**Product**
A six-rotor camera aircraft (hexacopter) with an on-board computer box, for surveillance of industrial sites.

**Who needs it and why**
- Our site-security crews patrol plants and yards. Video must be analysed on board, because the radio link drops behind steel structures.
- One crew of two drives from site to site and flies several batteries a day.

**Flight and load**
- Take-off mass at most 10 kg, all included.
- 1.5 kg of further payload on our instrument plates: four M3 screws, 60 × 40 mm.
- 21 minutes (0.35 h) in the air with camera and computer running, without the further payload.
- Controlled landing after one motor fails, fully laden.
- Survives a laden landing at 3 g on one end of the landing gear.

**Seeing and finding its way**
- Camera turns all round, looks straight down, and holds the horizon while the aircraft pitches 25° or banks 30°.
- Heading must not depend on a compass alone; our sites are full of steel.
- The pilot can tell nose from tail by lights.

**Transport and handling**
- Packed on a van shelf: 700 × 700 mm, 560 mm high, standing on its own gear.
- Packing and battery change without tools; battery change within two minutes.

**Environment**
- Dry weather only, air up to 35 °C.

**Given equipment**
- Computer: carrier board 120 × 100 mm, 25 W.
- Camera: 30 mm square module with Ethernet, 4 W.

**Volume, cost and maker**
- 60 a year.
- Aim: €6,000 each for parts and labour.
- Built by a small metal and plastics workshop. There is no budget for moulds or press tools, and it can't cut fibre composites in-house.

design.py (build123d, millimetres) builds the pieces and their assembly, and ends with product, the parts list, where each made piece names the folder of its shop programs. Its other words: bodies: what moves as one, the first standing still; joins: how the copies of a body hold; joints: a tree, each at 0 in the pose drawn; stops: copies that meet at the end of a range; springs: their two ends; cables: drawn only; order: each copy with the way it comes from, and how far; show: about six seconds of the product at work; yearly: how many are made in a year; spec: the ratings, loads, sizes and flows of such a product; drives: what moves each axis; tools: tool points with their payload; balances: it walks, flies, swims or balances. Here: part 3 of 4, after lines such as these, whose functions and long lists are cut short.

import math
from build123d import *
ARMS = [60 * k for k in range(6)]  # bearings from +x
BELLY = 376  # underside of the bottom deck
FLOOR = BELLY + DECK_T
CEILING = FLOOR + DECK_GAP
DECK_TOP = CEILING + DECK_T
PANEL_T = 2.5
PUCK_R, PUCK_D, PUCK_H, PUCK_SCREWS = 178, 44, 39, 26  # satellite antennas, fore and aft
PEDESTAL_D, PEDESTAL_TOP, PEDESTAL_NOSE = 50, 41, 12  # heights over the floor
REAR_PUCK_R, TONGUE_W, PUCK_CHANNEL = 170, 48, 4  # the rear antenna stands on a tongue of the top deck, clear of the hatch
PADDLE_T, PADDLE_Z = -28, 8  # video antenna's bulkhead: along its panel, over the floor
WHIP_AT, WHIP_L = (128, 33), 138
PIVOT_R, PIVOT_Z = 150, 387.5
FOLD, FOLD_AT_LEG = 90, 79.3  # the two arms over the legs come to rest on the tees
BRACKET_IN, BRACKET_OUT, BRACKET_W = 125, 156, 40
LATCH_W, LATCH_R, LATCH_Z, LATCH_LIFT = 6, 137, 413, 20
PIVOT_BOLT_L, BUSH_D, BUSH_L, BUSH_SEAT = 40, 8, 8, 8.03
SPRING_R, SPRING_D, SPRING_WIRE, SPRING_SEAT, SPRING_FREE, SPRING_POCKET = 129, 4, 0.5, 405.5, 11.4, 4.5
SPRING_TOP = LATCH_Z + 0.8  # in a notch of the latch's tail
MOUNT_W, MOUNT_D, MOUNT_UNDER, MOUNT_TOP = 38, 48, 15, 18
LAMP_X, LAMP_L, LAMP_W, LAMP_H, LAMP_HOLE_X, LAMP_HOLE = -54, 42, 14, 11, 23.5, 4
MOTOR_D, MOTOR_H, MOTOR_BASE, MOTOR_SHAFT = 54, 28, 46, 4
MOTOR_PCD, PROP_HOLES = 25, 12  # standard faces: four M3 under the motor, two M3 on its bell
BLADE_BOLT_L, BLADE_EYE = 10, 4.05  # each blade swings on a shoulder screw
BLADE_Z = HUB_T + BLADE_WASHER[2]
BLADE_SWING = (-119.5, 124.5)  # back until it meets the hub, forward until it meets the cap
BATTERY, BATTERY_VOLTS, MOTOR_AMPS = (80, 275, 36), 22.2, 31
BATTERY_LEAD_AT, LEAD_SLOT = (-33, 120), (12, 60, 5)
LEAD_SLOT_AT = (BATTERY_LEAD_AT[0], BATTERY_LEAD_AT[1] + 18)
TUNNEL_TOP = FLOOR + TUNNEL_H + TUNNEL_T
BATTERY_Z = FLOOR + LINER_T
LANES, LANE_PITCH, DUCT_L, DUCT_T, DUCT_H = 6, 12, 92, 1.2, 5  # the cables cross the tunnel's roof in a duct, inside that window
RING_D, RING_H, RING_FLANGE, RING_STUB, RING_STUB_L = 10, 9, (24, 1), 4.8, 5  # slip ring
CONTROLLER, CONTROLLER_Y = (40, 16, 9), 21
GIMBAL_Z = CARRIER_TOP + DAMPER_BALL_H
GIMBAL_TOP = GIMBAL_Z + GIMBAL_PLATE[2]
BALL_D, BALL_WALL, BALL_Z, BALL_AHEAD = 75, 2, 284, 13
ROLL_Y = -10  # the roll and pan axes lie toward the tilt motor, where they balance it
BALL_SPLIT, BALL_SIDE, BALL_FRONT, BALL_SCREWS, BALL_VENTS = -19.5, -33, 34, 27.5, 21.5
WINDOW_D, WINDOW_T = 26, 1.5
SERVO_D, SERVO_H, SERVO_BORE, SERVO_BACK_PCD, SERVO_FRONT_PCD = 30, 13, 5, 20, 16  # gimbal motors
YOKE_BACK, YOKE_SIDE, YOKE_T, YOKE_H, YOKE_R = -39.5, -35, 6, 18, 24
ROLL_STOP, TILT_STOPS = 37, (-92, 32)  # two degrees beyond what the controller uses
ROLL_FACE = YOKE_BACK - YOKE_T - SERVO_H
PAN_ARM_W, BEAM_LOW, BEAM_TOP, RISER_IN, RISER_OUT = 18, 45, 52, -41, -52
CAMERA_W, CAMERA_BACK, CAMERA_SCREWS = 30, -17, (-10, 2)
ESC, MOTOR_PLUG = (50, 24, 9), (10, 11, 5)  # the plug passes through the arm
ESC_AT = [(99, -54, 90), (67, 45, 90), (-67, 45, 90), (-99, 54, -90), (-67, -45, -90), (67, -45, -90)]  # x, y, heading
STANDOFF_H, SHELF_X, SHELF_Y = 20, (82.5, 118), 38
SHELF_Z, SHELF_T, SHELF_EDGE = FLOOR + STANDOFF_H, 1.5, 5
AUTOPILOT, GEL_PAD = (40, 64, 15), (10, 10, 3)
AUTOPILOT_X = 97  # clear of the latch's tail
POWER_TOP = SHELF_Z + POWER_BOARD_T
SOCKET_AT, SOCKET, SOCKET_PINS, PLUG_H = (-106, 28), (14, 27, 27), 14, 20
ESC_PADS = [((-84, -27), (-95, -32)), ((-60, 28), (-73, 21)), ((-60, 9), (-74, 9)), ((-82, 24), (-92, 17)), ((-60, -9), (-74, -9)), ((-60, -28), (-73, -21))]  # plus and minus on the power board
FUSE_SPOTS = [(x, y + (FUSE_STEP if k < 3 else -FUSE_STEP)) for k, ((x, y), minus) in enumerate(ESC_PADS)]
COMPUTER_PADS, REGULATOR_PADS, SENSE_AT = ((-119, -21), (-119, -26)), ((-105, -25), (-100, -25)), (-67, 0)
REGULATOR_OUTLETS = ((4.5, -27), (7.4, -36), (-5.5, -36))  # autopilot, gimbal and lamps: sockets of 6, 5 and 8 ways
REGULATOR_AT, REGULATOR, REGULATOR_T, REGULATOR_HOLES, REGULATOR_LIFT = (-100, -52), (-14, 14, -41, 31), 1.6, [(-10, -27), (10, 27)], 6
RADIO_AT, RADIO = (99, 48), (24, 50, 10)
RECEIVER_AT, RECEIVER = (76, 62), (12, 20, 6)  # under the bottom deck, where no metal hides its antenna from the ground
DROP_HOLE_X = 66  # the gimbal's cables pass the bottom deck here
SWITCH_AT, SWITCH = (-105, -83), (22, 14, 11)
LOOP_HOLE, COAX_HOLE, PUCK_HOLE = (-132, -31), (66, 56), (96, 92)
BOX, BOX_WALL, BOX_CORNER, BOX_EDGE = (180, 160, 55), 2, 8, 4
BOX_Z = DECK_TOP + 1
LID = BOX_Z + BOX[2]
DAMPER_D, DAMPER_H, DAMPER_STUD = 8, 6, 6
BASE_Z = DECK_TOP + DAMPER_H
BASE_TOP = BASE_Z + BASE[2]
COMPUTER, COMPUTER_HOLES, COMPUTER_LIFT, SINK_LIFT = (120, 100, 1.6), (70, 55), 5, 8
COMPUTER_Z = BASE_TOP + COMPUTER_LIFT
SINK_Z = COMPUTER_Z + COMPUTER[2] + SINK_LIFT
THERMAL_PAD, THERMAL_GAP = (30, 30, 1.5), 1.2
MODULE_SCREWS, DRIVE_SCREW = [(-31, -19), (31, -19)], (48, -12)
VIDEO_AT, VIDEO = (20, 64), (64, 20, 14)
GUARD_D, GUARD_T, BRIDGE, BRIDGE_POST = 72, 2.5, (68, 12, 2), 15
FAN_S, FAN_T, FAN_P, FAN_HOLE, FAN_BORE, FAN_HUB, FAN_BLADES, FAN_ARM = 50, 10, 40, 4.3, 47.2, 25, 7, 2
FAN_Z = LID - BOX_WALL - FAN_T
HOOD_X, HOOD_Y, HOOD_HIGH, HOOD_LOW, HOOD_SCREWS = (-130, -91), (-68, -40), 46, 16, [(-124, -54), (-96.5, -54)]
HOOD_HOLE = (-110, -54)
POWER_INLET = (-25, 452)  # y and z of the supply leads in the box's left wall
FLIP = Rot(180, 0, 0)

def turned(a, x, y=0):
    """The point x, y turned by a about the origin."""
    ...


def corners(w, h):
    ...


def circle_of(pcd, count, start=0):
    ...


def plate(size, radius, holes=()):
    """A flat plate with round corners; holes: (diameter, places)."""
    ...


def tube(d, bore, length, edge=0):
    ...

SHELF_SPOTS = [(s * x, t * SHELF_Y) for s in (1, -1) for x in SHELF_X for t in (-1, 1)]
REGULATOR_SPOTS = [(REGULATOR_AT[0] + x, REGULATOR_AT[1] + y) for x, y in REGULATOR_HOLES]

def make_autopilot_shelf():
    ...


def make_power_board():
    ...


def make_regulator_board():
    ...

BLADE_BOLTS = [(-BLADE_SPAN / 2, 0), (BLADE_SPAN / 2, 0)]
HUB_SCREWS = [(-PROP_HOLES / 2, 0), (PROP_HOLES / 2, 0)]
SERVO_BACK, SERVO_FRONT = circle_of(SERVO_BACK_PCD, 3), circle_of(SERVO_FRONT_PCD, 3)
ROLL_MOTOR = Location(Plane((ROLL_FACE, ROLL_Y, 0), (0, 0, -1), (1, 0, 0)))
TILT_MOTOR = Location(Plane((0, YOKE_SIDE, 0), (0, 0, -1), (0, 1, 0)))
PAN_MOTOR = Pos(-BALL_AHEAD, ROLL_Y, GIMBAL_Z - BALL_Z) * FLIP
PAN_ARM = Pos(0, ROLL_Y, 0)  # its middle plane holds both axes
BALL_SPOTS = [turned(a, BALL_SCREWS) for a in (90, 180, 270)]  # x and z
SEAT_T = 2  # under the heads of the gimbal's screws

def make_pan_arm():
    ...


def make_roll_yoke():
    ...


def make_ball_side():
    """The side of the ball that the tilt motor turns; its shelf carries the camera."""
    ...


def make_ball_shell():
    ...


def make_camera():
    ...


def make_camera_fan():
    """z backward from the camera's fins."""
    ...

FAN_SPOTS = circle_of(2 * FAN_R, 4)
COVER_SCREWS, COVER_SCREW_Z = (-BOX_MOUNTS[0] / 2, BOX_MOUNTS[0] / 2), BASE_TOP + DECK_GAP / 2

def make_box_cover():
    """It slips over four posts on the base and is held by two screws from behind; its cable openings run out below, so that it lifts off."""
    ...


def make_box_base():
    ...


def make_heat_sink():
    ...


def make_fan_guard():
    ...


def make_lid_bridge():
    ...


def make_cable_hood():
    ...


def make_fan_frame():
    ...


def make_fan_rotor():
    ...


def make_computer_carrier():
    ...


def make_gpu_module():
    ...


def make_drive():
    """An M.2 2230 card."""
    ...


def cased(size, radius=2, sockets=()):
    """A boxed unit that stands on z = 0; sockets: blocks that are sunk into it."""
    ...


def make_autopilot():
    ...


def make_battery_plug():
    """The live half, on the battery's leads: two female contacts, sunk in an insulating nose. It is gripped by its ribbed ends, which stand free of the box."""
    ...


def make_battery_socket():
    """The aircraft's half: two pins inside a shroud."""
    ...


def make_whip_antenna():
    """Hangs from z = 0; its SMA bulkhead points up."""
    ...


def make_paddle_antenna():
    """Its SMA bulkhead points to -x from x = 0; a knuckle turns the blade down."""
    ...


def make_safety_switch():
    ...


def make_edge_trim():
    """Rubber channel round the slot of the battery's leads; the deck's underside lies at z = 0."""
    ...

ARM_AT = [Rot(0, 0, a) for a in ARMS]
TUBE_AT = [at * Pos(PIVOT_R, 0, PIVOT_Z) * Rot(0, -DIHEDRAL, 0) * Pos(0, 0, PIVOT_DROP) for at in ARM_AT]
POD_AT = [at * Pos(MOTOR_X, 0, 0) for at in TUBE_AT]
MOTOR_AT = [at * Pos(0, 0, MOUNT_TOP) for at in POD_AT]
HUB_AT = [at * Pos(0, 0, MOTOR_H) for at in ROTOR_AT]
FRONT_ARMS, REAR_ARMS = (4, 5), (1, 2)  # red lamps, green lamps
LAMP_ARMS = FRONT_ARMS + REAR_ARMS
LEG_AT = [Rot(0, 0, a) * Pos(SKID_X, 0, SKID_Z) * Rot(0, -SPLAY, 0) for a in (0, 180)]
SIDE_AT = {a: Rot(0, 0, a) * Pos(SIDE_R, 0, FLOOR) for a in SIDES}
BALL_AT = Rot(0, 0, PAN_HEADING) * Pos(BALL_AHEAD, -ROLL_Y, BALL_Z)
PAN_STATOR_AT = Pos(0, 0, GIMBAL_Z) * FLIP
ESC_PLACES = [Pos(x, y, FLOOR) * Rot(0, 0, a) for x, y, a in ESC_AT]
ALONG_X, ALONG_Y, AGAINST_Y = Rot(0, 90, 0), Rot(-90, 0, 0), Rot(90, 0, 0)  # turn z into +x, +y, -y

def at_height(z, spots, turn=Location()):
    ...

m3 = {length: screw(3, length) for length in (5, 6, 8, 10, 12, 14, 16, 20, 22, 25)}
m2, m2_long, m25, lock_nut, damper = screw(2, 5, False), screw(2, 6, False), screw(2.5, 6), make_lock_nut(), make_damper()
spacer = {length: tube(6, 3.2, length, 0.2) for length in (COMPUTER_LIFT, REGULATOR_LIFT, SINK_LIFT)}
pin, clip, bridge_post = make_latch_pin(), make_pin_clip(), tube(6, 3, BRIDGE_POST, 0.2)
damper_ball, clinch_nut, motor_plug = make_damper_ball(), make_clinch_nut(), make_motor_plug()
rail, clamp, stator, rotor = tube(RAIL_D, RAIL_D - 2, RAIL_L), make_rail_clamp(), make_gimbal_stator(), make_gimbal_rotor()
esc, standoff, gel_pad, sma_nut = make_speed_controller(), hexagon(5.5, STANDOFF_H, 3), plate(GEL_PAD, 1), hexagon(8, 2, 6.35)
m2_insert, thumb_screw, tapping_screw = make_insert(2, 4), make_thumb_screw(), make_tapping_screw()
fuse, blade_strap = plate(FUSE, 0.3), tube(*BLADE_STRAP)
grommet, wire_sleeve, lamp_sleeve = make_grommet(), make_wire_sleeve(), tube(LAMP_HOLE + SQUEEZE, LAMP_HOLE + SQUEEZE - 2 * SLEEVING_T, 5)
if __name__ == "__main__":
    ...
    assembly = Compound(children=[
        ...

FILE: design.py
        *[at * stator for at in (PAN_STATOR_AT, BALL_AT * ROLL_MOTOR, BALL_AT * TILT_MOTOR)],  # Gimbal stator
        *[BALL_AT * at * rotor for at in (PAN_MOTOR, ROLL_MOTOR, TILT_MOTOR)],  # Gimbal rotor
        *[at * Pos(x, y, -SEAT_T) * FLIP * m2 for at in (BALL_AT * ROLL_MOTOR, BALL_AT * TILT_MOTOR) for x, y in SERVO_BACK],  # Stator screw
        *[BALL_AT * at * Pos(x, y, SERVO_H + SEAT_T) * m2 for at in (PAN_MOTOR, ROLL_MOTOR, TILT_MOTOR) for x, y in SERVO_FRONT],  # Rotor screw
        BALL_AT * PAN_ARM * make_pan_arm(),  # Pan arm-1
        BALL_AT * make_roll_yoke(),  # Roll yoke-1
        BALL_AT * make_ball_side(),  # Ball side-1
        BALL_AT * make_ball_shell(),  # Ball shell-1
        BALL_AT * Pos(BALL_FRONT - WINDOW_T, 0, 0) * ALONG_X * tube(WINDOW_D, 0, WINDOW_T),  # Window-1
        BALL_AT * make_camera(),  # Camera-1
        BALL_AT * Pos(CAMERA_BACK, 0, 0) * ALONG_X * FLIP * make_camera_fan(),  # Camera fan-1
        *[BALL_AT * Pos(x, 0, -CAMERA_W / 2 - 3) * FLIP * m2_long for x in CAMERA_SCREWS],  # Camera screw
        *[BALL_AT * Pos(x, BALL_SPLIT, z) * AGAINST_Y * m2_insert for x, z in BALL_SPOTS],  # Ball insert
        *[BALL_AT * Pos(x, BALL_SPLIT - SEAT_T, z) * AGAINST_Y * m2_long for x, z in BALL_SPOTS],  # Shell screw
        *[at * esc for at in ESC_PLACES],  # Speed controller
        *[at * Pos(ESC[0] / 2, 0, ESC[2] / 2) * motor_plug for at in ESC_PLACES],  # Motor plug
        *[at * standoff for at in at_height(FLOOR, SHELF_SPOTS)],  # Standoff
        *[at * m3[8] for at in at_height(BELLY, SHELF_SPOTS, FLIP) + at_height(SHELF_Z + SHELF_T, SHELF_SPOTS[:4])],  # Standoff screw
        *[at * m3[10] for at in at_height(POWER_TOP, SHELF_SPOTS[4:])],  # Board screw
        Pos(sum(SHELF_X) / 2, 0, SHELF_Z) * make_autopilot_shelf(),  # Autopilot shelf-1
        *[Pos(AUTOPILOT_X + x, y, SHELF_Z + SHELF_T) * gel_pad for x, y in corners(28, 50)],  # Gel pad
        Pos(AUTOPILOT_X, 0, SHELF_Z + SHELF_T + GEL_PAD[2]) * make_autopilot(),  # Autopilot-1
        Pos(0, 0, SHELF_Z) * make_power_board(),  # Power board-1
        *[at * fuse for at in at_height(POWER_TOP, FUSE_SPOTS)],  # Controller fuse
        Pos(*SOCKET_AT, POWER_TOP) * make_battery_socket(),  # Battery socket-1
        Pos(*SOCKET_AT, POWER_TOP + SOCKET[2]) * make_battery_plug(),  # Battery plug-1
        Pos(*REGULATOR_AT, FLOOR + REGULATOR_LIFT) * make_regulator_board(),  # Regulator board-1
        *[at * spacer[REGULATOR_LIFT] for at in at_height(FLOOR, REGULATOR_SPOTS)],  # Regulator spacer
        *[at * m3[16] for at in at_height(FLOOR + REGULATOR_LIFT + REGULATOR_T, REGULATOR_SPOTS)],  # Regulator screw
        *[at * lock_nut for at in at_height(BELLY, REGULATOR_SPOTS, FLIP)],  # Regulator nut
        Pos(*RADIO_AT, FLOOR) * cased(RADIO),  # Telemetry radio-1
        Pos(*RECEIVER_AT, BELLY) * FLIP * cased(RECEIVER, 1),  # Control receiver-1
        Pos(*WHIP_AT, BELLY) * make_whip_antenna(),  # Whip antenna-1
        SIDE_AT[30] * Pos(0, PADDLE_T, PADDLE_Z) * make_paddle_antenna(),  # Paddle antenna-1
        *[at * sma_nut for at in (Pos(*WHIP_AT, FLOOR), SIDE_AT[30] * Pos(-PANEL_T, PADDLE_T, PADDLE_Z) * ALONG_X * FLIP)],  # Antenna nut
        Pos(*SWITCH_AT, DECK_TOP) * make_safety_switch(),  # Safety switch-1
        Pos(0, 0, BOX_Z) * make_box_cover(),  # Box cover-1
        *[Pos(x, BOX[1] / 2, COVER_SCREW_Z) * ALONG_Y * m3[10] for x in COVER_SCREWS],  # Cover screw
        Pos(0, 0, BASE_Z) * make_box_base(),  # Box base-1
        *[at * spacer[COMPUTER_LIFT] for at in at_height(BASE_TOP, corners(*COMPUTER_HOLES))],  # Computer spacer
        Pos(0, 0, COMPUTER_Z) * make_computer_carrier(),  # Computer carrier-1
        Pos(0, 0, COMPUTER_Z + COMPUTER[2]) * make_gpu_module(),  # GPU module-1
        Pos(0, 0, COMPUTER_Z + COMPUTER[2]) * make_drive(),  # Solid-state drive-1
        *[at * m2 for at in at_height(COMPUTER_Z + COMPUTER[2] + 4.2, MODULE_SCREWS + [DRIVE_SCREW])],  # Module screw
        *[at * spacer[SINK_LIFT] for at in at_height(COMPUTER_Z + COMPUTER[2], corners(*COMPUTER_HOLES))],  # Sink spacer
        Pos(0, 0, SINK_Z - THERMAL_PAD[2]) * plate(THERMAL_PAD, 1),  # Thermal pad-1
        Pos(0, 0, SINK_Z) * make_heat_sink(),  # Heat sink-1
        *[at * m3[20] for at in at_height(BASE_Z, corners(*COMPUTER_HOLES), FLIP)],  # Computer screw
        Pos(*VIDEO_AT, BASE_TOP) * cased(VIDEO),  # Video radio-1
        Pos(0, 0, FAN_Z) * Rot(0, 0, 45) * make_fan_frame(),  # Fan frame-1
        Pos(0, 0, FAN_Z) * make_fan_rotor(),  # Fan rotor-1
        Pos(0, 0, LID) * make_fan_guard(),  # Fan guard-1
        *[at * bridge_post for at in at_height(LID + GUARD_T, FAN_SPOTS[::2])],  # Bridge post
        Pos(0, 0, LID + GUARD_T + BRIDGE_POST) * make_lid_bridge(),  # Lid bridge-1
        *[at * m3[8] for at in at_height(LID + GUARD_T + BRIDGE_POST + BRIDGE[2], FAN_SPOTS[::2])],  # Bridge screw
        *[at * m3[20] for at in at_height(LID + GUARD_T, FAN_SPOTS[1::2]) + at_height(FAN_Z, FAN_SPOTS[::2], FLIP)],  # Fan screw
        *[at * lock_nut for at in at_height(FAN_Z, FAN_SPOTS[1::2], FLIP)],  # Fan nut
        *[Pos(*at) * grommet for at in ((-DROP_HOLE_X, 0, FLOOR), (DROP_HOLE_X, 0, FLOOR), (*LOOP_HOLE, DECK_TOP), (*COAX_HOLE, BASE_TOP), (*HOOD_HOLE, DECK_TOP), (*PUCK_HOLE, DECK_TOP))],  # Grommet
        Pos(*LEAD_SLOT_AT, CEILING) * make_edge_trim(),  # Edge trim-1
        Pos(0, 0, DECK_TOP) * make_cable_hood(),  # Cable hood-1
        *[at * tapping_screw for at in at_height(CEILING, HOOD_SCREWS, FLIP)],  # Hood screw
    ])


# ---------------------------------------------------------------- the product
def made(name, material, finish):
    return {name: {"folder": name.lower().replace(" ", "_"), "material": material, "finish": finish}}


def bought(name, what, material, finish, grams, **more):
    return {name: {"bought": what, "material": material, "finish": finish, "grams": grams, **more}}


def standard(size, *names, finish="black zinc-plated steel"):
    return {name: {"bought": size, "finish": finish} for name in names}


def female(d, pitch, spots, z0, z1):
    return [{"male": False, "d": d, "pitch": pitch, "from": [x, y, z0], "to": [x, y, z1]} for x, y in spots]


def male(z0, z1):
    return [{"male": True, "d": 3, "pitch": 0.5, "from": [0, 0, z0], "to": [0, 0, z1]}]


def sma(start, end):
    return [{"male": True, "d": 6.35, "pitch": 0.706, "from": start, "to": end}]


AL, STRONG, SHEET, BLACK = "aluminium 6061-T6", "aluminium 7075-T6", "aluminium 5052-H32", "black anodised"
MOTOR = "brushless outrunner motor 4611, 340 KV, 6S, 35 A, shaft 4"
GIMBAL_MOTOR = "brushless gimbal motor 30 x 13, hollow shaft, 12 V, with magnetic encoder and 1.5 A driver on a CAN bus"
FAN = "axial fan 50 x 50 x 10, 12 V, 18 m3/h, with brushless motor"
COMPUTER_KIT = "GPU computer 25 W, 12 to 28 V, 16 GB: module and SSD on a carrier board 120 x 100"
CONNECTOR = "anti-spark battery connector pair, keyed and shrouded, female half on the battery, 7 mm contacts, 200 A"
SPEED_CONTROLLER = "brushless speed controller 40 A, 6S, with heat sink and keyed three-pole motor plug"
CAMERA = "zoom camera module 4K, Ethernet, 12 V 4 W, with inertial sensor on a CAN bus, finned back and 25 mm fan with brushless motor"
SLIP_RING = "capsule slip ring 10 mm with flange, 8 ways of 2 A, for 100 Mbit Ethernet"

PIECES = {name: entry for one in [
    made("Bottom deck", STRONG, "grey anodised"), made("Top deck", AL, "white paint"), made("Deck post", AL, BLACK),
    *[made(name, "PA12", "light grey plastic") for name in ("Side panel", "Radio panel", "Antenna panel", "Battery hatch")],
    made("Battery tunnel", SHEET, "aluminium"), made("Battery pad", "foam", "black foam"), made("Autopilot shelf", AL, "aluminium"),
    made("Power board", "FR4", "green"), made("Regulator board", "FR4", "green"),
    *[made(name, AL, BLACK) for name in ("Root bracket", "Root sleeve", "Motor mount", "Inner cap", "End cap", "Hub", "Hub cap", "Leg mount", "Rail clamp", "Payload carrier", "Gimbal plate", "Heat sink")],
    made("Latch", AL, "clear anodised aluminium"), made("Latch spring", "stainless steel 304", "stainless steel"),
    *[made(name, "PA12", "black plastic") for name in ("Tee", "Pan arm", "Roll yoke", "Ball side", "Ball shell", "Fan guard", "Cable duct")],
    made("Box cover", "PA12", "white plastic"), made("Box base", AL, "aluminium"), made("Lid bridge", AL, "white paint"), made("Cable hood", "PA12", "grey plastic"), made("Leg plate", STRONG, BLACK),
    bought("Arm tube", "carbon fibre tube 25 x 23, centreless-ground to h8, cut to 340 and drilled", "carbon fibre", "#1c1c1e plastic", 40),
    bought("Blade strap", "hook-and-loop strap 16 x 1.5, 250 long, one end self-adhesive", "PA6", "black plastic", 3),
    bought("Leg tube", "carbon fibre tube 22 x 20, centreless-ground to h8, cut to 333, drilled and notched", "carbon fibre", "#1c1c1e plastic", 34),
    bought("Skid", "carbon fibre tube 18 x 16, 334 long", "carbon fibre", "#2a2a2c plastic", 28),
    bought("Rail", "carbon fibre tube 10 x 8, centreless-ground to h8, 180 long", "carbon fibre", "#1c1c1e plastic", 8),
    bought("Skid cap", "rubber ball end cap for 18 tube", "rubber", "black rubber", 7),
    *[bought(f"Blade {hand}", f"folding propeller blade 18 x 6.5 inch, carbon fibre, {hand}", "carbon fibre", "#39414d plastic", 17) for hand in ("CCW", "CW")],
    bought("Motor base", MOTOR, "aluminium 7075", BLACK, 20, threads=female(3, 0.5, circle_of(MOTOR_PCD, 4, 45), 0, 4)),
    bought("Motor windings", MOTOR, "copper on silicon steel", "copper", 92), bought("Motor bearing", MOTOR, "bearing steel", "steel", 1.7),
    bought("Motor bell", MOTOR, "aluminium and steel", BLACK, 60, threads=female(3, 0.5, HUB_SCREWS, MOTOR_H, MOTOR_H - 6)),
    bought("Speed controller", SPEED_CONTROLLER, "aluminium and FR4", BLACK, 26), bought("Motor plug", SPEED_CONTROLLER, "PA6 and gold-plated brass", "#d8a018 plastic", 1.5),
    *[bought(name, f"LED navigation lamp 12 V 1 W, {colour}, self-adhesive saddle for 25 tube", "polycarbonate", finish, 7)
      for name, colour, finish in (("Navigation lamp", "red", "#c8321e plastic"), ("Tail lamp", "green", "#2f5a40 plastic"))],
    bought("Battery", "flat lithium polymer battery pack 6S 22.2 V 16 Ah, 10C, 20C in bursts, with 250 A fuse, protection board, thermistor and pull loop", "lithium polymer", "dark grey plastic", 1800),
    bought("Controller fuse", "surface-mount fuse 40 A, 32 V DC, 10 x 3 x 3", "ceramic and brass", "white plastic", 0.3),
    bought("Battery socket", CONNECTOR, "PA6 and gold-plated brass", "#d8a018 plastic", 16), bought("Battery plug", CONNECTOR, "PA6 and gold-plated brass", "#d8a018 plastic", 18),
    bought("Autopilot", "autopilot 5 V 3 W, three damped inertial units, barometer, 8 motor outputs", "ABS and FR4", "#e06a1c plastic", 55),
    *[bought(name, "insulating polyester film 0.2, cut to size", "PET", "black plastic", grams) for name, grams in (("Floor liner", 6), ("Tunnel liner", 8))],
    bought("Grommet", "rubber grommet for a 12 mm hole, 12 x 8, 2 mm panel", "rubber", "black rubber", 0.95, flexible=True),
    bought("Edge trim", "self-adhesive rubber edge channel 4 x 4, for 2 mm sheet, cut to length", "rubber", "black rubber", 0.9),
    bought("Wire sleeve", "silicone sleeving, bore 9, wall 0.5", "silicone", "black rubber", 0.1), bought("Lamp sleeve", "silicone sleeving, bore 3.2, wall 0.5", "silicone", "black rubber", 0.03),
    bought("Latch pin", "headed pin 4 e8, grip 40, grooved for an E-clip", "stainless steel 431", "stainless steel", 4.5),
    bought("Pivot bolt", "shoulder screw 4 x 40, thread M3 x 7, 12.9", "alloy steel", "blackened steel", 5.1, threads=male(-PIVOT_BOLT_L, -PIVOT_BOLT_L - 7)),
    bought("Blade bolt", "low-head shoulder screw 4 x 10, thread M3 x 4.5, 12.9", "alloy steel", "blackened steel", 1.6, threads=male(-BLADE_BOLT_L, -BLADE_BOLT_L - 4.5)),
    bought("Disc springs", "disc spring DIN 2093 A, 8 x 4.2 x 0.4, 210 N, three nested", "spring steel 51CrV4", "blackened steel", 0.33),
    bought("Pivot bush", "hardened and ground steel bush 4 x 8 x 8, outside h6", "bearing steel", "steel", 2.3),
    bought("Pivot washer", "vulcanised fibre friction washer 4.3 x 9 x 0.8", "vulcanised fibre", "#7a2e22 plastic", 0.05),
    bought("Friction washer", "vulcanised fibre friction washer 4.3 x 12 x 1", "vulcanised fibre", "#7a2e22 plastic", 0.12),
    bought("Blade washer", "PTFE shim washer 4.1 x 14 x 0.3, picked from a set of 0.1 to 0.6", "PTFE", "white plastic", 0.09),
    *[bought(name, f"stainless blind rivet 3.2 x {length}, dome, set wet with sealant", "stainless steel 304", "stainless steel", grams, set=True) for name, length, grams in (("Sleeve rivet", 6, 0.7), ("Leg rivet", 8, 0.8))],
    bought("Mount pin", "slotted spring pin ISO 8752 3 x 8, stainless", "stainless steel 301", "stainless steel", 0.27),
    bought("Damper ball", "hollow silicone damper ball for camera gimbals, 13 x 10, 0.6 N/mm, for 6.5 holes in 2 mm plates", "silicone", "grey rubber", 0.65, flexible=True),
    bought("Slip ring", SLIP_RING, "PC and gold-plated brass", "black plastic", 2.2), bought("Slip ring rotor", SLIP_RING, "PC and gold-plated brass", "black plastic", 0.8),
    bought("Gel pad", "self-adhesive damping gel pad 10 x 10 x 3", "silicone", "blue rubber", 0.3),
    bought("Telemetry radio", "telemetry radio 900 MHz, 5 V 4 W", "aluminium and FR4", "aluminium", 20),
    bought("Control receiver", "control receiver 2.4 GHz, 5 V, with chip antenna", "ABS and FR4", "black plastic", 3),
    bought("Video radio", "video radio 5.8 GHz, Ethernet, 12 V 6 W", "aluminium and FR4", BLACK, 38),
    bought("Satellite antenna", "GNSS receiver with helix antenna and compass, 5 V, 44 x 39", "ABS and FR4", "#1e2426 plastic", 32, threads=female(2.5, 0.45, circle_of(PUCK_SCREWS, 3), 0, 5)),
    bought("Whip antenna", "whip antenna 900 MHz on an SMA bulkhead", "ABS and brass", "black plastic", 14, threads=sma([0, 0, 0], [0, 0, 8])),
    bought("Paddle antenna", "paddle antenna 5.8 GHz with knuckle on an SMA bulkhead", "ABS and brass", "black plastic", 14, threads=sma([0, 0, 0], [-8, 0, 0])),
    bought("Antenna nut", "SMA bulkhead nut 1/4-36", "brass", "brass", 0.4, threads=female(6.35, 0.706, [(0, 0)], 0, 2)),
    bought("Safety switch", "safety stop switch with buzzer for autopilots, 5 V", "ABS", "white plastic", 5),
    bought("Computer carrier", COMPUTER_KIT, "FR4", "#1d5a34 plastic", 95, threads=female(2, 0.4, MODULE_SCREWS + [DRIVE_SCREW], COMPUTER[2] + 3, 0)),
    bought("GPU module", COMPUTER_KIT, "FR4", "#1d3a2a plastic", 28), bought("Solid-state drive", COMPUTER_KIT, "FR4", "black plastic", 3),
    bought("Thermal pad", "thermal pad 30 x 30 x 1.5, 6 W/mK", "silicone", "grey rubber", 4),
    bought("Fan frame", FAN, "pbt, glass-filled", "black plastic", 13.9), bought("Fan rotor", FAN, "pbt, glass-filled, on a steel ring magnet", "black plastic", 9.6),
    bought("Gimbal stator", GIMBAL_MOTOR, "aluminium and copper", BLACK, 20, threads=female(2, 0.4, SERVO_BACK, 0, 3.6)),
    bought("Gimbal rotor", GIMBAL_MOTOR, "aluminium and steel", BLACK, 17, threads=female(2, 0.4, SERVO_FRONT, SERVO_H, SERVO_H - 3.6)),
    bought("Gimbal controller", "three-axis gimbal controller 12 V, CAN bus, Ethernet pass-through", "ABS and FR4", "black plastic", 10),
    bought("Camera fan", CAMERA, "pbt, glass-filled, on a steel ring magnet", "black plastic", 1.5),
    bought("Camera", CAMERA, "aluminium and glass", BLACK, 68, threads=female(2, 0.4, [(x, 0) for x in CAMERA_SCREWS], -CAMERA_W / 2, 4 - CAMERA_W / 2)),
    bought("Window", "coated glass window 26 x 1.5", "glass", "clear", 2),
    bought("Damper", "rubber buffer mount 8 x 6 M3, stud and tapped hole", "steel plates on natural rubber", "black rubber", 1.4,
           threads=female(3, 0.5, [(0, 0)], 0, 3.6) + male(DAMPER_H, DAMPER_H + DAMPER_STUD)),
    bought("Standoff", "hexagon standoff M3 x 20, female-female, 5.5 across flats, nylon", "PA6", "black plastic", 0.5, threads=female(3, 0.5, [(0, 0)], 0, 10) + female(3, 0.5, [(0, 0)], 20, 10)),
    *[bought(name, f"aluminium round spacer M3 x {length}, plain, outside 6", "aluminium", BLACK, round(0.055 * length, 2))
      for name, length in (("Computer spacer", COMPUTER_LIFT), ("Regulator spacer", REGULATOR_LIFT), ("Sink spacer", SINK_LIFT))],
    bought("Bridge post", f"aluminium round spacer M3 x {BRIDGE_POST}, threaded, outside 6", "aluminium", BLACK, 0.9, threads=female(3, 0.5, [(0, 0)], 0, BRIDGE_POST)),
    bought("Hatch screw", "knurled thumb screw M3 x 8, with collar and locking patch, head 12 x 7.5", "stainless steel 303", "stainless steel", 3.6, threads=male(0, -8)),
    standard("ISO7380 M3x5", "Damper screw"), standard("ISO7380 M3x6", "Motor screw"), standard("ISO7380 M3x8", "Hub screw", "Standoff screw"),
    standard("ISO7380 M3x8", "Deck screw", "Panel screw", "Bridge screw", finish="stainless steel"), standard("ISO7380 M3x10", "Board screw", "Cover screw", "Leg screw", finish="stainless steel"),
    standard("ISO7380 M3x12", "Leg plate screw"), standard("ISO7380 M3x14", "Sleeve screw", "Leg pinch screw"), standard("ISO7380 M3x16", "Regulator screw"),
    standard("ISO7380 M3x20", "Computer screw", "Fan screw"), standard("ISO7380 M3x22", "Cap screw"), standard("ISO7380 M3x25", "Rail screw"), standard("ISO10642 M2.5x6", "Rear antenna screw"),
    standard("ISO7380 M2.5x6", "Antenna screw"), standard("ISO4762 M2x5", "Stator screw", "Rotor screw", "Module screw"), standard("ISO4762 M2x6", "Camera screw", "Shell screw", "Ring screw"),
    standard("TAPPING 2.9x9.5", "Hood screw"), standard("ISO10511 M3", "Pivot nut", "Blade nut", "Regulator nut", "Fan nut"),
    standard("INSERT M2x4", "Ball insert", finish="brass"), standard("CLINCH M3", "Payload nut", finish="zinc steel"),
    {"Pin clip": {"bought": "DIN6799 3.2", "finish": "stainless steel", "flexible": True}},
] for name, entry in one.items()}


def some(name, count, first=0):
    """The names of count copies that follow the first ones."""
    return [f"{name}-{first + k + 1}" for k in range(count)]


def of(k, **counts):
    """The copies that belong to arm, leg or motor k, given how many of each piece it has."""
    return [copy for name, count in counts.items() for copy in some(name.replace("_", " "), count, k * count)]


def point(at, x=0, y=0, z=0):
    return [round(v, 3) for v in (at * Pos(x, y, z)).position]


def way(at, x=0, y=0, z=0):
    return [round(v, 5) for v in (at * Pos(x, y, z)).position - at.position]


def blades(k):
    return some("Blade CW" if k % 2 else "Blade CCW", 2, k // 2 * 2)


def lamps(k):
    return [f"{name}-{arms.index(k) + 1}" for name, arms in (("Navigation lamp", FRONT_ARMS), ("Tail lamp", REAR_ARMS)) if k in arms]


def lamp_sleeves(k):
    return [f"Lamp sleeve-{LAMP_ARMS.index(k) + 1}"] if k in LAMP_ARMS else []


# Screws in tapped metal are set with thread locker, and the nuts have nylon inserts.
# The blades' nuts are tightened against the screws' shoulders once and for all: the blades swing freely, pull themselves straight in flight, and fold for transport.
# "glue" is epoxy in the tees, at the window and at the slip ring, and adhesive tape under boxed units, lamps, blade straps, pads, duct, liners and trim; the thermal pad clings and is squeezed
BODIES = {"frame": []}
JOINTS, STOPS, SPRINGS, DRIVES, JOINS = [], [], [], [], []
for k, n in enumerate(range(1, 7)):
    over_leg = ARMS[k] % 180 == 0
    folded, spin = FOLD_AT_LEG if over_leg else FOLD, way(MOTOR_AT[k], z=-1 if k % 2 else 1)
    BODIES[f"arm {n}"] = of(k, Root_sleeve=1, Sleeve_screw=2, Sleeve_rivet=1, Arm_tube=1, Motor_mount=1, Mount_pin=1, Inner_cap=1, End_cap=1, Cap_screw=4, Motor_base=1, Motor_windings=1, Motor_bearing=2, Motor_screw=4, Wire_sleeve=1, Blade_strap=1)
    BODIES[f"arm {n}"] += lamps(k) + lamp_sleeves(k)
    BODIES[f"rotor {n}"] = of(k, Motor_bell=1, Hub=1, Hub_screw=2, Hub_cap=1, Blade_bolt=2, Blade_nut=2, Blade_washer=4)
    BODIES[f"latch {n}"] = [f"Latch-{n}"]
    JOINTS += [
        {"name": f"latch {n}", "type": "hinge", "on": "frame", "moves": f"latch {n}", "at": point(ARM_AT[k], LATCH_R, 0, LATCH_Z), "axis": way(ARM_AT[k], y=-1), "range": [0, LATCH_LIFT]},
        {"name": f"fold {n}", "type": "hinge", "on": "frame", "moves": f"arm {n}", "at": point(ARM_AT[k], PIVOT_R, 0, PIVOT_Z), "axis": way(ARM_AT[k], y=1), "range": [0, folded],
         "after": {f"latch {n}": LATCH_LIFT}, "holds_by": [f"Latch-{n}", f"Root sleeve-{n}"], "lifted": True},
        {"name": f"rotor {n}", "type": "hinge", "on": f"arm {n}", "moves": f"rotor {n}", "at": point(MOTOR_AT[k]), "axis": spin}]
    for letter, blade, (x, y) in zip("ab", blades(k), BLADE_BOLTS[::-1]):
        name = f"blade {n}{letter}"
        BODIES[name] = [blade]
        JOINTS += [{"name": name, "type": "hinge", "on": f"rotor {n}", "moves": name, "at": point(HUB_AT[k], x, y, BLADE_Z), "axis": spin, "range": list(BLADE_SWING), "holds_by": "load"}]
        STOPS += [{"joint": name, "at": end, "between": [blade, f"{stop}-{n}"]} for end, stop in zip(BLADE_SWING, ("Hub", "Hub cap"))]
    STOPS += [
        {"joint": f"latch {n}", "at": 0, "between": [f"Latch-{n}", f"Root sleeve-{n}"]},
        {"joint": f"latch {n}", "at": LATCH_LIFT, "between": [f"Latch-{n}", f"Root bracket-{n}"]},
        {"joint": f"fold {n}", "at": 0, "between": [f"Root sleeve-{n}", f"Root bracket-{n}"]},
        {"joint": f"fold {n}", "at": folded, "between": [f"End cap-{n}", f"Tee-{k // 3 + 1}"] if over_leg else [f"Root sleeve-{n}", "Bottom deck-1"]}]
    SPRINGS += [{"copy": f"Latch spring-{n}", "from": ["frame", point(ARM_AT[k], SPRING_R, 0, SPRING_SEAT)], "to": [f"latch {n}", point(ARM_AT[k], SPRING_R, 0, SPRING_TOP)]}]
    DRIVES += [{"joint": f"rotor {n}", "by": [f"Motor base-{n}", f"Motor bell-{n}"], "rated": 0.6, "peak": 0.92, "speed": 6358 * 6}]
    JOINS += [[f"Pin clip-{n}", f"Latch pin-{n}", "snap"], [f"Root sleeve-{n}", f"Arm tube-{n}", "clamp"], [f"Sleeve rivet-{n}", f"Arm tube-{n}", "stake"], [f"Mount pin-{n}", f"Motor mount-{n}", "press"],
              [f"Inner cap-{n}", f"Arm tube-{n}", "clamp"], [f"End cap-{n}", f"Arm tube-{n}", "clamp"], [f"Speed controller-{n}", "Bottom deck-1", "glue"],
              [f"Wire sleeve-{n}", f"Motor mount-{n}", "press"], [f"Blade strap-{n}", f"Arm tube-{n}", "glue"], [f"Controller fuse-{n}", "Power board-1", "solder"], *[[lamp, f"Arm tube-{n}", "glue"] for lamp in lamps(k)], *[[sleeve, f"End cap-{n}", "press"] for sleeve in lamp_sleeves(k)]]
for k, n in enumerate((1, 2)):
    JOINS += [[f"Leg mount-{n}", f"Leg tube-{n}", "clamp"], [f"Tee-{n}", f"Leg tube-{n}", "glue"], [f"Tee-{n}", f"Skid-{n}", "glue"], *[[cap, f"Skid-{n}", "press"] for cap in of(k, Skid_cap=2)],
              [f"Leg rivet-{n}", f"Leg tube-{n}", "stake"], *[[pad, ("Antenna panel-1", "Battery hatch-1")[k], "glue"] for pad in of(k, Battery_pad=2)],
              *[[c, f"Rail-{n}", "clamp"] for first in (0, 4) for c in some("Rail clamp", 2, first + 2 * k)]]
JOINS += [[pad, other, "glue"] for pad in some("Gel pad", 4) for other in ("Autopilot shelf-1", "Autopilot-1")]
JOINS += [[ball, other, "snap"] for ball in some("Damper ball", 4) for other in ("Payload carrier-1", "Gimbal plate-1")]
JOINS += [[nut, "Payload carrier-1", "press"] for nut in some("Payload nut", 4)]
JOINS += [[insert, "Ball shell-1", "press"] for insert in some("Ball insert", 3)]  # melted in, and held by their knurl
JOINS += [["Floor liner-1", "Bottom deck-1", "glue"], ["Tunnel liner-1", "Battery tunnel-1", "glue"], ["Cable duct-1", "Battery tunnel-1", "glue"], ["Edge trim-1", "Top deck-1", "glue"]]
JOINS += [["Telemetry radio-1", "Bottom deck-1", "glue"], ["Control receiver-1", "Bottom deck-1", "glue"], ["Safety switch-1", "Top deck-1", "glue"], ["Video radio-1", "Box base-1", "glue"],
          ["Gimbal controller-1", "Gimbal plate-1", "glue"], ["Slip ring rotor-1", "Gimbal rotor-1", "glue"], ["Window-1", "Ball shell-1", "glue"], ["Thermal pad-1", "Heat sink-1", "glue"], ["Battery socket-1", "Power board-1", "solder"]]
BODIES["pan"] = ["Gimbal rotor-1", "Slip ring rotor-1", "Pan arm-1", "Gimbal stator-2", *of(0, Rotor_screw=3, Stator_screw=3)]
BODIES["roll"] = ["Gimbal rotor-2", "Roll yoke-1", "Gimbal stator-3", *of(1, Rotor_screw=3, Stator_screw=3)]
BODIES["ball"] = ["Gimbal rotor-3", *of(2, Rotor_screw=3), *of(0, Ball_side=1, Ball_shell=1, Window=1, Camera=1, Camera_screw=2, Ball_insert=3, Shell_screw=3)]
BODIES["fan"] = ["Fan rotor-1"]
BODIES["camera fan"] = ["Camera fan-1"]
JOINTS += [
    {"name": "camera pan", "type": "hinge", "on": "frame", "moves": "pan", "at": [0, 0, GIMBAL_Z], "axis": [0, 0, 1]},
    {"name": "camera roll", "type": "hinge", "on": "pan", "moves": "roll", "at": point(BALL_AT, ROLL_FACE, ROLL_Y), "axis": way(BALL_AT, x=1), "range": [-ROLL_STOP, ROLL_STOP]},
    {"name": "camera tilt", "type": "hinge", "on": "roll", "moves": "ball", "at": point(BALL_AT, y=YOKE_SIDE), "axis": way(BALL_AT, y=-1), "range": list(TILT_STOPS)},
    {"name": "camera fan", "type": "hinge", "on": "ball", "moves": "camera fan", "at": point(BALL_AT, CAMERA_BACK), "axis": way(BALL_AT, x=1)},
    {"name": "fan", "type": "hinge", "on": "frame", "moves": "fan", "at": [0, 0, FAN_Z], "axis": [0, 0, 1]}]
STOPS += [{"joint": "camera roll", "at": end, "between": ["Roll yoke-1", "Pan arm-1"]} for end in (-ROLL_STOP, ROLL_STOP)]
STOPS += [{"joint": "camera tilt", "at": end, "between": ["Ball side-1", "Roll yoke-1"]} for end in TILT_STOPS]
DRIVES += [{"joint": f"camera {axis}", "by": [f"Gimbal stator-{n}", f"Gimbal rotor-{n}"], "rated": 0.03, "peak": 0.05, "speed": 120} for n, axis in enumerate(("pan", "roll", "tilt"), 1)]
DRIVES += [{"joint": "fan", "by": ["Fan frame-1", "Fan rotor-1"], "rated": 0.001, "peak": 0.002, "speed": 5000 * 6},
           {"joint": "camera fan", "by": ["Camera-1", "Camera fan-1"], "rated": 0.0001, "peak": 0.0002, "speed": 10000 * 6}]

# Order of assembly
UP, DOWN = [0, 0, 1], [0, 0, -1]


def put(copies, source=None, travel=40):
    return {"put": [copies] if isinstance(copies, str) else copies, **({"from": source, "travel": travel} if source else {})}


def group(name, *steps):
    return {"group": name, "steps": list(steps)}


def arm_steps(k):
    n, arm, along = k + 1, ARM_AT[k], TUBE_AT[k]
    up, down, out, side = way(along, z=1), way(along, z=-1), way(along, x=1), way(arm, y=1)
    return [
        group(f"pod {n}", put(f"Motor mount-{n}"), put(of(k, Wire_sleeve=1, Mount_pin=1), up), put(of(k, Motor_base=1, Motor_windings=1, Motor_bearing=2, Motor_bell=1), up), put(of(k, Motor_screw=4), down)),
        group(f"arm {n}", put(f"Root sleeve-{n}"), put(f"Arm tube-{n}", out, 80), put(f"Blade strap-{n}", out, 220), put(f"Sleeve rivet-{n}", side), put(of(k, Sleeve_screw=2), side), put(f"@pod {n}", up),
              put(of(k, Inner_cap=1, End_cap=1) + lamps(k), down), put(of(k, Cap_screw=4) + lamp_sleeves(k), down)),
        put(f"@arm {n}", way(arm, x=1)), put(of(k, Pivot_washer=1, Friction_washer=1), UP, 50), put(f"Pivot bush-{n}", side, 15), put(f"Disc springs-{n}", side, 15),
        put(f"Pivot bolt-{n}", side, 50), put(f"Pivot nut-{n}", way(arm, y=-1), 15), put(f"Motor plug-{n}", way(ESC_PLACES[k], x=1), 8)]


def latch_steps(k):
    n = k + 1
    return [put(f"Latch spring-{n}", UP), put(f"Latch-{n}", UP), put(f"Latch pin-{n}", way(ARM_AT[k], y=1), 45), put(f"Pin clip-{n}", UP, 10)]


def propeller_steps(k):
    n, up, down, washers = k + 1, way(MOTOR_AT[k], z=1), way(MOTOR_AT[k], z=-1), of(k, Blade_washer=4)
    return [
        group(f"propeller {n}", put(f"Hub-{n}"), put(washers[:2], up), put(blades(k), up), put(washers[2:], up), put(f"Hub cap-{n}", up), put(of(k, Blade_bolt=2), up), put(of(k, Blade_nut=2), down)),
        put(f"@propeller {n}", up), put(of(k, Hub_screw=2), up)]


def leg_steps(k):
    n, leg = k + 1, LEG_AT[k]
    return [
        group(f"leg {n}", put(f"Tee-{n}"), put(f"Skid-{n}", way(leg, y=1), 200), put(f"Skid cap-{2 * n - 1}", way(leg, y=1)), put(f"Skid cap-{2 * n}", way(leg, y=-1)),
              put(f"Leg tube-{n}", way(leg, z=1), 60), put(f"Leg mount-{n}", way(leg, z=1), 50), put(f"Leg rivet-{n}", way(leg, y=1)), put(of(k, Leg_pinch_screw=2), way(leg, y=1))),
        put(f"@leg {n}", DOWN), put(of(k, Leg_screw=4), UP)]


FORE, AFT = [0, -1, 0], [0, 1, 0]
SIGHT, BEHIND, LEFT, RIGHT = way(BALL_AT, x=1), way(BALL_AT, x=-1), way(BALL_AT, y=1), way(BALL_AT, y=-1)
gimbal_motor = lambda k: of(k, Gimbal_stator=1, Gimbal_rotor=1)
ORDER = [
    put("Bottom deck-1"), put(some("Grommet", 2) + ["Floor liner-1"], UP), put("Control receiver-1", DOWN), put(some("Root bracket", 6), UP), put(some("Deck screw", 16) + some("Leg plate", 2), DOWN),
    put(some("Leg plate screw", 8), DOWN), put(some("Standoff", 8), UP), put(some("Standoff screw", 8), DOWN),
    put(some("Regulator spacer", 2), UP), put("Regulator board-1", UP), put(some("Regulator screw", 2), UP), put(some("Regulator nut", 2), DOWN),
    *leg_steps(0), *leg_steps(1),
    group("lens", put("Ball shell-1"), put(some("Ball insert", 3), RIGHT), put("Window-1", SIGHT)),
    group("ball", put(gimbal_motor(2)), put("Ball side-1", LEFT), put(of(2, Rotor_screw=3), LEFT), put(["Camera-1", "Camera fan-1"], LEFT), put(some("Camera screw", 2), DOWN),
          put("@lens", LEFT, 70), put(some("Shell screw", 3), RIGHT)),
    group("yoke", put(gimbal_motor(1)), put("Roll yoke-1", SIGHT), put(of(1, Rotor_screw=3), SIGHT)),
    group("gimbal", put("Payload carrier-1"), put(some("Payload nut", 4) + some("Damper ball", 4), UP), put("Gimbal plate-1", UP),
          put(gimbal_motor(0), DOWN), put(["Slip ring-1", "Slip ring rotor-1"], UP), put(some("Ring screw", 3), UP), put("Gimbal controller-1", UP), put("Pan arm-1", DOWN), put(of(0, Rotor_screw=3), DOWN),
          put("@yoke", SIGHT), put(of(0, Stator_screw=3), BEHIND), put("@ball", LEFT, 70), put(of(1, Stator_screw=3), RIGHT),
          put(some("Rail clamp", 4, 4), UP), put(some("Rail", 2), AFT, 170), put(some("Rail screw", 4, 4), DOWN),
          put(["Rail clamp-1", "Rail clamp-3"], FORE), put(["Rail clamp-2", "Rail clamp-4"], AFT)),
    group("tunnel", put("Battery tunnel-1"), put("Tunnel liner-1", AFT, 200), put("Cable duct-1", UP)), put("@tunnel", UP), put("@gimbal", DOWN), put(some("Rail screw", 4), UP),
    put(some("Speed controller", 6) + ["Telemetry radio-1"], UP, 50), put("Whip antenna-1", DOWN, 15), put("Antenna nut-1", UP),
    *[step for k in range(6) for step in arm_steps(k)],
    group("power", put("Power board-1"), put("Battery socket-1", UP), put(some("Controller fuse", 6), UP)), put("@power", UP), put("Autopilot shelf-1", UP), put(some("Standoff screw", 4, 8) + some("Board screw", 4), UP),
    put(some("Gel pad", 4), UP), put("Autopilot-1", UP),
    *[step for k in range(6) for step in latch_steps(k)],
    put(some("Deck post", 12), UP), put(some("Deck screw", 12, 16), DOWN),
    group("radio panel", put("Radio panel-1"), put("Paddle antenna-1", way(SIDE_AT[30], x=1)), put("Antenna nut-2", way(SIDE_AT[30], x=-1))),
    *[step for k, piece, a in ((0, "@radio panel", 30), (1, "Side panel-1", 150), (2, "Side panel-2", 210), (4, "Side panel-3", 330))
      for step in (put(piece, way(SIDE_AT[a], x=1), 20), put(of(k, Panel_screw=2), way(SIDE_AT[a], x=1), 20))],
    group("antenna", put("Antenna panel-1"), put("Satellite antenna-1", UP), put(some("Antenna screw", 3), DOWN), put(of(0, Battery_pad=2), AFT)), put("@antenna", FORE), put(of(3, Panel_screw=2), FORE),
    group("cover", put("Box cover-1"), put(["Fan frame-1", "Fan rotor-1"], DOWN, 60), put("Fan guard-1", UP), put(some("Fan screw", 2), UP), put(some("Fan nut", 2) + some("Fan screw", 2, 2), DOWN, 60),
          put(some("Bridge post", 2), UP), put("Lid bridge-1", UP), put(some("Bridge screw", 2), UP)),
    group("sink", put("Heat sink-1"), put("Thermal pad-1", DOWN)),
    group("box", put("Box base-1"), put("Grommet-4", UP), put(some("Computer spacer", 4), UP), put(["Computer carrier-1", "GPU module-1", "Solid-state drive-1"], UP), put(some("Module screw", 3), UP),
          put(some("Sink spacer", 4), UP), put("@sink", UP),
          put(some("Computer screw", 4), DOWN), put("Video radio-1", UP), put(some("Damper", 4), DOWN), put(some("Deck post", 4, 12), UP)),
    group("top", put("Top deck-1"), put(["Grommet-3", "Grommet-5", "Grommet-6"], UP), put("Edge trim-1", AFT, 50), put("Satellite antenna-2", UP), put(some("Rear antenna screw", 3), DOWN),
          put("@box", UP), put(some("Damper screw", 4), DOWN), put("Cable hood-1", UP, 60), put(some("Hood screw", 2), DOWN), put("Safety switch-1", UP, 60)),
    put("@top", UP), put(some("Deck screw", 36, 28), UP), put("@cover", UP, 60), put(some("Cover screw", 2), AFT), put("Battery-1", AFT, 300),
    group("hatch", put("Battery hatch-1"), put(of(1, Battery_pad=2), FORE)), put("@hatch", AFT), put(some("Hatch screw", 2), AFT),
    *[step for k in range(6) for step in propeller_steps(k)],
    put("Battery plug-1", UP)]

# Supply
#   22.2 V, 34 A in a hover and 190 A for seconds: battery with its 250 A fuse, 8 AWG leads, plug on the deck, power board. Pulling the plug cuts everything.
#   22.2 V, 31 A each at most: power board with a 40 A fuse for each, 16 AWG pairs, six 40 A speed controllers, keyed plugs, three thin-walled 16 AWG phase wires through each arm to its motor (no encoder; braked electrically).
#   22.2 V, 5 A fuse on the power board: computer alone (2 A; it feeds fan and video radio with 12 V).
#   22.2 V, 10 A fuse on the power board: regulator board alone (2 A). Its 12 V stage has a 2 A fuse of its own, so that no fault of the payload cuts the autopilot's supply.
#   5 V, 1.7 A: regulator board (6-way socket) to the autopilot, which feeds both satellite antennas, telemetry radio, control receiver and safety switch.
#   12 V, 1.5 A: regulator board to the four lamps (8-way socket) and the gimbal controller (5-way socket). From the controller a bus of four cores, 12 V and CAN, runs to the pan motor,
#     and through the slip ring to roll motor, tilt motor and camera with its inertial sensor and fan. Each gimbal motor has its driver and encoder in its base.
# Signals: autopilot to each speed controller, to the gimbal controller, to the power board's current and voltage sense, and serial to the computer;
#   Ethernet from the computer to the video radio, and through gimbal controller and slip ring to the camera.
#   The safety switch, or in flight a switch on the pilot's transmitter, cuts the autopilot's six motor outputs.
# A signal or low-power lead with its supply and return cores is drawn as one cable, and the small plugs and the cable ties are left out
RED, DARK, YELLOW, ORANGE, GREY = "#c0281e rubber", "black rubber", "#d8b020 rubber", "#b4501e rubber", "grey rubber"
OVER = TUNNEL_TOP + DUCT_T + 1.6  # cables cross the battery in the duct at this height
BELOW = BELLY - 3.5  # and the rails at this one
ESC_Z, PORT_X, PORT_Z = FLOOR + ESC[2] / 2, AUTOPILOT_X - AUTOPILOT[0] / 2 + 1.5, SHELF_Z + 12
IN_BOX = COMPUTER_Z + 7
FINE = 1.6  # the gimbal's bus and Ethernet leads: four PTFE-insulated cores of 28 AWG each
CABLES = []


def lead(d, finish, *route):
    """A cable through corners, which are rounded; a body's name holds for the corners after it."""
    body, spots = "frame", []
    for item in route:
        if isinstance(item, str):
            body = item
        else:
            spots.append((body, Vector(*item)))
    legs = [b[1] - a[1] for a, b in zip(spots, spots[1:])]
    ways = [leg.normalized() for leg in legs]
    wants = [0, *[3.6 * d * math.tan(math.radians(a.get_angle(b)) / 2) for a, b in zip(ways, ways[1:])], 0]
    fits = [min(1, leg.length / max(a + b, 0.01)) for leg, a, b in zip(legs, wants, wants[1:])]
    through = [(*spots[0], ways[0])]
    for k in range(1, len(legs)):
        (body, corner), back = spots[k], wants[k] * min(fits[k - 1:k + 1])
        through += [(body, corner - ways[k - 1] * back, ways[k - 1]), (body, corner + ways[k] * back, ways[k])]
    through.append((*spots[-1], ways[-1]))
    kept = [p for p, after in zip(through, through[1:]) if (after[1] - p[1]).length > 0.5] + through[-1:]
    CABLES.append({"d": d, "finish": finish, "through": [[body, [round(v, 2) for v in at], [round(v, 3) for v in to]] for body, at, to in kept]})


def at_esc(k, x, y=0):
    return point(ESC_PLACES[k], x, y, ESC[2] / 2)


def into_arm(k, y, z):
    """Through the bracket's portal into the sleeve."""
    return [point(ARM_AT[k], BRACKET_IN + 6, y, 395 + z), f"arm {k + 1}", point(TUBE_AT[k], 2, y, z)]


def across(lane, o=0, reach=6):
    """Over the battery from left to right, in one lane of the duct."""
    return [(side * (DUCT_L / 2 + reach), (lane - (LANES - 1) / 2) * LANE_PITCH + o, OVER) for side in (-1, 1)]


INLET = -ESC[0] / 2  # a speed controller's end with the supply and throttle leads
for k, (x, y, heading) in enumerate(ESC_AT):
    sx, sy = math.copysign(1, x), math.copysign(1, y)
    for o, colour in ((-2.7, RED), (0, YELLOW), (2.7, DARK)):  # phases, with a loop for the fold
        if ARMS[k] % 180 == 0:
            loop = [(x - sx * o, sy * 15, ESC_Z), (sx * 78, sy * 17, 388 + o), (sx * 78, -sy * 3, 390 + o), point(ARM_AT[k], 110, o, 392)]
        else:
            loop = [(x - sy * o, sy * 84, ESC_Z), (sx * 63 - sy * o, sy * 80, 412), point(ARM_AT[k], 115, o, 412), point(ARM_AT[k], 115, o, 393)]
        lead(2.6, colour, at_esc(k, (ESC[0] + MOTOR_PLUG[0]) / 2, o), *loop, *into_arm(k, o, 0), point(POD_AT[k], LAMP_HOLE_X, o), point(POD_AT[k], LAMP_HOLE_X, o, MOUNT_TOP))
    for (px, py), o, colour in zip(ESC_PADS[k], (-7, 7), (RED, DARK)):  # supply
        start = (x + sx * o, y + sy * ESC[0] / 2 * (1 if ARMS[k] % 180 == 0 else -1), ESC_Z)
        if k in (2, 4):  # straight up into the board's underside
            lead(3, colour, start, (px, py, ESC_Z), (px, py, SHELF_Z))
            continue
        turn = sy * (92 + o / 3.5) if k in (0, 3) else sy * (7 - o / 3.5)
        if k == 0:
            route = [(start[0], turn, 412), (68 + o / 2, -48 + o / 2, 412), *across(1, o / 4, 11)[::-1], (px + 14, py + 2, 413), (px, py, 413)]
        elif k == 3:
            route = [(start[0], turn, 413), (px, py, 413)]
        else:
            route = [(start[0], turn, 404), *across(4 if k == 1 else 2, -sy * o / 4, 6)[::-1], (px, py, 414)]
        lead(3, colour, start, (start[0], turn, ESC_Z), *route, (px, py, POWER_TOP))
for k, y in ((1, 14), (5, -14)):  # throttle signals
    lead(1.5, GREY, at_esc(k, INLET), (67, y, ESC_Z), (67, y, PORT_Z), (PORT_X, y * 1.4, PORT_Z))
for k, y in ((2, 14), (4, -14)):
    left, right = across(3, y / 7)
    lead(1.5, GREY, at_esc(k, INLET), (-67, y, ESC_Z), (*left[:2], ESC_Z), left, right, (66, y / 7, PORT_Z), (PORT_X, y / 7, PORT_Z))
lead(1.5, GREY, at_esc(0, INLET), (99, -86, ESC_Z), (99, -86, PORT_Z), (99, -AUTOPILOT[1] / 2, PORT_Z))
lead(1.5, GREY, at_esc(3, INLET), (-99, 86, ESC_Z), (-99, 86, 407), (-68, 46, 407), *across(5, -2), (68, 22, PORT_Z), (PORT_X, 22, PORT_Z))
for o, colour, top in ((-SOCKET_PINS / 2, ORANGE, 501), (SOCKET_PINS / 2, "#5a2a18 rubber", 492)):  # battery leads, in a loop behind the box
    (x, y), root = SOCKET_AT, (BATTERY_LEAD_AT[0], BATTERY_LEAD_AT[1] - o * 0.6)
    lead(6, colour, (x, y + o, POWER_TOP + SOCKET[2] + PLUG_H), (x - 8, y + o + 12, top), (x, 104 - o / 2, 456 - o / 2), (*root, 452 - o / 2), (*root, BATTERY_Z + BATTERY[2]))
for (px, py), o, colour in zip(COMPUTER_PADS, (1.7, -1.7), (ORANGE, ORANGE)):  # the computer's supply, in a loop beside the box
    (x, y), (wall_y, wall_z) = LOOP_HOLE, POWER_INLET
    lead(3, colour, (px, py, POWER_TOP), (x, y + o, 412), (x, y + o, 432), (-175, -47 + o, 442), (-173, -47 + o, 466 + o), (-132, -30 + o, 468 + o), (-106, wall_y + o, wall_z), (-82, wall_y + o, wall_z), (-70, -18 + o, IN_BOX), (-60, -18 + o, IN_BOX))
for (px, py), colour in zip(REGULATOR_PADS, (RED, DARK)):
    lead(2, colour, (px, py, SHELF_Z), (px, py, FLOOR + REGULATOR_LIFT + REGULATOR_T))
FIVE_VOLTS, GIMBAL_VOLTS, LAMP_VOLTS = ((REGULATOR_AT[0] + x, REGULATOR_AT[1] + y) for x, y in REGULATOR_OUTLETS)
OUTLET_Z = FLOOR + REGULATOR_LIFT + REGULATOR_T
lead(2, RED, (*FIVE_VOLTS, OUTLET_Z), (*FIVE_VOLTS, 409), (-64, -44, 411), *across(0, 1.2), (68, -22, PORT_Z), (PORT_X, -22, PORT_Z))
lead(1.5, GREY, (*SENSE_AT, POWER_TOP), (*SENSE_AT, 416), *across(3), (66, 0, PORT_Z + 2), (PORT_X, 0, PORT_Z + 2))
LAMP_LOOP = {side: [(50, side * y, z) for y, z in ((40, 386), (74, 386), (86, 404))] for side in (-1, 1)}  # slack for the fold, between tunnel and speed controller
TO_LAMPS = {4: [(-80, -76, 404), (-56, -84, 400)], 5: [(-62, -50, 406), *across(0, -3.6), *LAMP_LOOP[-1]],
            1: [(-49, -52, 402), (-49, 16, 408), *across(5, 2), *LAMP_LOOP[1]], 2: [(-47, -56, 400), (-47, 88, 400)]}
for n, k in enumerate(LAMP_ARMS):
    x, y = LAMP_VOLTS[0] + 2.5 * (n - 1.5), LAMP_VOLTS[1]
    lead(1.5, DARK, (x, y, OUTLET_Z), (x, y, 404 - 2 * n), *TO_LAMPS[k], point(ARM_AT[k], 110, 0, 388), *into_arm(k, 0, -3),
         point(POD_AT[k], LAMP_HOLE_X, 0, -3), point(POD_AT[k], LAMP_HOLE_X, 0, -19), point(POD_AT[k], LAMP_X + LAMP_L / 2, 0, -17.5))
UNDER_DECK, ON_DECK = CEILING - 1.2, DECK_TOP + 1.2  # the satellite antennas' leads; neither lies in the battery's way
lead(2, DARK, (0, -PUCK_R, FLOOR + PEDESTAL_TOP), (0, -PUCK_R, 412.5), (0, -147, 412.5), (0, -138, UNDER_DECK), (0, -118, UNDER_DECK), (46, -100, UNDER_DECK), (88, -50, 416), (88, -44, PORT_Z), (88, -AUTOPILOT[1] / 2, PORT_Z))
lead(2, DARK, (0, REAR_PUCK_R + PUCK_CHANNEL / 2, ON_DECK), (0, 120, ON_DECK), (35, PUCK_HOLE[1], ON_DECK), (70, PUCK_HOLE[1], ON_DECK), (82, PUCK_HOLE[1], 431), (*PUCK_HOLE, 431), (*PUCK_HOLE, PORT_Z),
     (88, 50, PORT_Z), (88, AUTOPILOT[1] / 2, PORT_Z))
lead(1.5, GREY, (*SWITCH_AT, DECK_TOP), (*SWITCH_AT, 414), (-62, -46, 414), *across(0, -1.4), (66, -18, PORT_Z + 2), (PORT_X, -18, PORT_Z + 2))
lead(1.5, GREY, (100, AUTOPILOT[1] / 2, PORT_Z), (100, 80, PORT_Z), (100, 80, ESC_Z), (100, RADIO_AT[1] + RADIO[1] / 2, ESC_Z))
lead(1.5, GREY, (PORT_X, 12, PORT_Z), (DROP_HOLE_X + 1.5, 0, PORT_Z - 3), (DROP_HOLE_X + 1.5, 0, BELOW), (70, 30, BELOW), (RECEIVER_AT[0], 42, BELOW), (RECEIVER_AT[0], RECEIVER_AT[1] - RECEIVER[1] / 2, BELOW))
lead(1.5, DARK, (*WHIP_AT, BELLY + 8), (*WHIP_AT, 394), (126, 56, 392), (119, 58, ESC_Z), (RADIO_AT[0] + RADIO[0] / 2, 58, ESC_Z))  # coax
lead(1.5, DARK, (VIDEO_AT[0] + VIDEO[0] / 2, 60, IN_BOX - 3), (*COAX_HOLE, IN_BOX - 3), (*COAX_HOLE, 414), (130, 50, 412), point(SIDE_AT[30], -15, PADDLE_T, PADDLE_Z), point(SIDE_AT[30], -8, PADDLE_T, PADDLE_Z))
lead(3, GREY, (-60, 8, IN_BOX), (-73, 8, IN_BOX), (-73, 60, IN_BOX - 3), (VIDEO_AT[0] - VIDEO[0] / 2, 64, IN_BOX - 3))
for o, colour in ((-1, RED), (1, DARK)):  # 12 V for the video radio, and for the fan, with slack to lift the cover and unplug it
    lead(1.5, colour, (o, 45, COMPUTER_Z + COMPUTER[2] + 5), (o, 45, 452), (o, VIDEO_AT[1], 452), (o, VIDEO_AT[1], BASE_TOP + VIDEO[2]))
    lead(1.2, colour, (24 + o, 45, COMPUTER_Z + COMPUTER[2] + 5), (24 + o, 45, 456), (-45, 60 + o, 458), (-45, 44 + o, FAN_Z + 2), (*turned(45, FAN_S, -o), FAN_Z + 2), (*turned(45, FAN_S / 2, -o), FAN_Z + 2))
lead(1.5, GREY, (-22, -49, IN_BOX - 2), (-22, -57, IN_BOX - 2), (-80, -56, 444), (-110, -56.5, 444), (-110, -56.5, 412), (-66, -40, 413), *across(0, 3.6), (66, -10, PORT_Z), (PORT_X, -10, PORT_Z))  # serial
GIMBAL_PORT, CONTROLLER_END, CONTROLLER_FACE = GIMBAL_TOP + 6, CONTROLLER[0] / 2, CONTROLLER_Y - CONTROLLER[1] / 2
lead(1.5, GREY, (PORT_X, 9, PORT_Z), (DROP_HOLE_X - 0.5, 0, PORT_Z - 3), (DROP_HOLE_X - 0.5, 0, BELOW), (44, 6, BELOW), (30, 17, GIMBAL_PORT), (CONTROLLER_END, 17, GIMBAL_PORT))
lead(1.5, RED, (*GIMBAL_VOLTS, OUTLET_Z), (*GIMBAL_VOLTS, 394), (-DROP_HOLE_X + 2, -60, 392), (-DROP_HOLE_X + 2, 2, 392), (-DROP_HOLE_X + 0.5, 1.5, BELOW - 1), (-46, 12, BELOW - 1), (-30, 22, GIMBAL_PORT), (-CONTROLLER_END, 22, GIMBAL_PORT))
lead(3, GREY, (-60, -38, IN_BOX), (-70, -38, IN_BOX), (-82, -52, 444), (-110, -53, 444), (-110, -53, 404), (-80, -52, 393), (-68, -34, 393), (-68, -1, 393), (-68, -1, 370), (-46, 4, 370), (-31, 17, GIMBAL_PORT),
     (-CONTROLLER_END, 17, GIMBAL_PORT))  # the camera's Ethernet

lead(FINE, RED, (-13.7, CONTROLLER_FACE, GIMBAL_PORT), (-13.7, 0, GIMBAL_PORT), (-13.7, 0, GIMBAL_Z))  # bus to the pan motor
for x, colour in ((-1, RED), (1, GREY)):  # bus and Ethernet to the slip ring
    lead(FINE, colour, (x, CONTROLLER_FACE, GIMBAL_PORT), (x, RING_D / 2, GIMBAL_PORT))


def in_gimbal(*spots):
    return [point(BALL_AT, *spot) for spot in spots]


def down_the_pan_arm(o):
    """From the slip ring's rotor through the pan motor's hollow shaft and along the arm's groove."""
    route = ((-BALL_AHEAD, GIMBAL_Z - RING_STUB_L - BALL_Z), (-BALL_AHEAD, BEAM_TOP - 1.5), (RISER_OUT + 1.5, BEAM_TOP - 1.5), (RISER_OUT + 1.5, 29))
    return ["pan", *in_gimbal(*[(x, ROLL_Y + o, z) for x, z in route])]


def along_the_yoke(x, o, z):
    """From behind the roll motor through its hollow shaft and along the yoke's groove."""
    bend = [(YOKE_BACK + YOKE_R + u, YOKE_SIDE + YOKE_R + v, z) for a in (198, 218, 238, 258) for u, v in [turned(a, YOKE_R + YOKE_T - 1.8)]]
    return [*in_gimbal((x, ROLL_Y + o, z), (ROLL_FACE + SERVO_H / 2, ROLL_Y + 0.5, z)), "roll", *in_gimbal((YOKE_BACK - YOKE_T + 2.6, ROLL_Y + 0.5, z), *bend)]
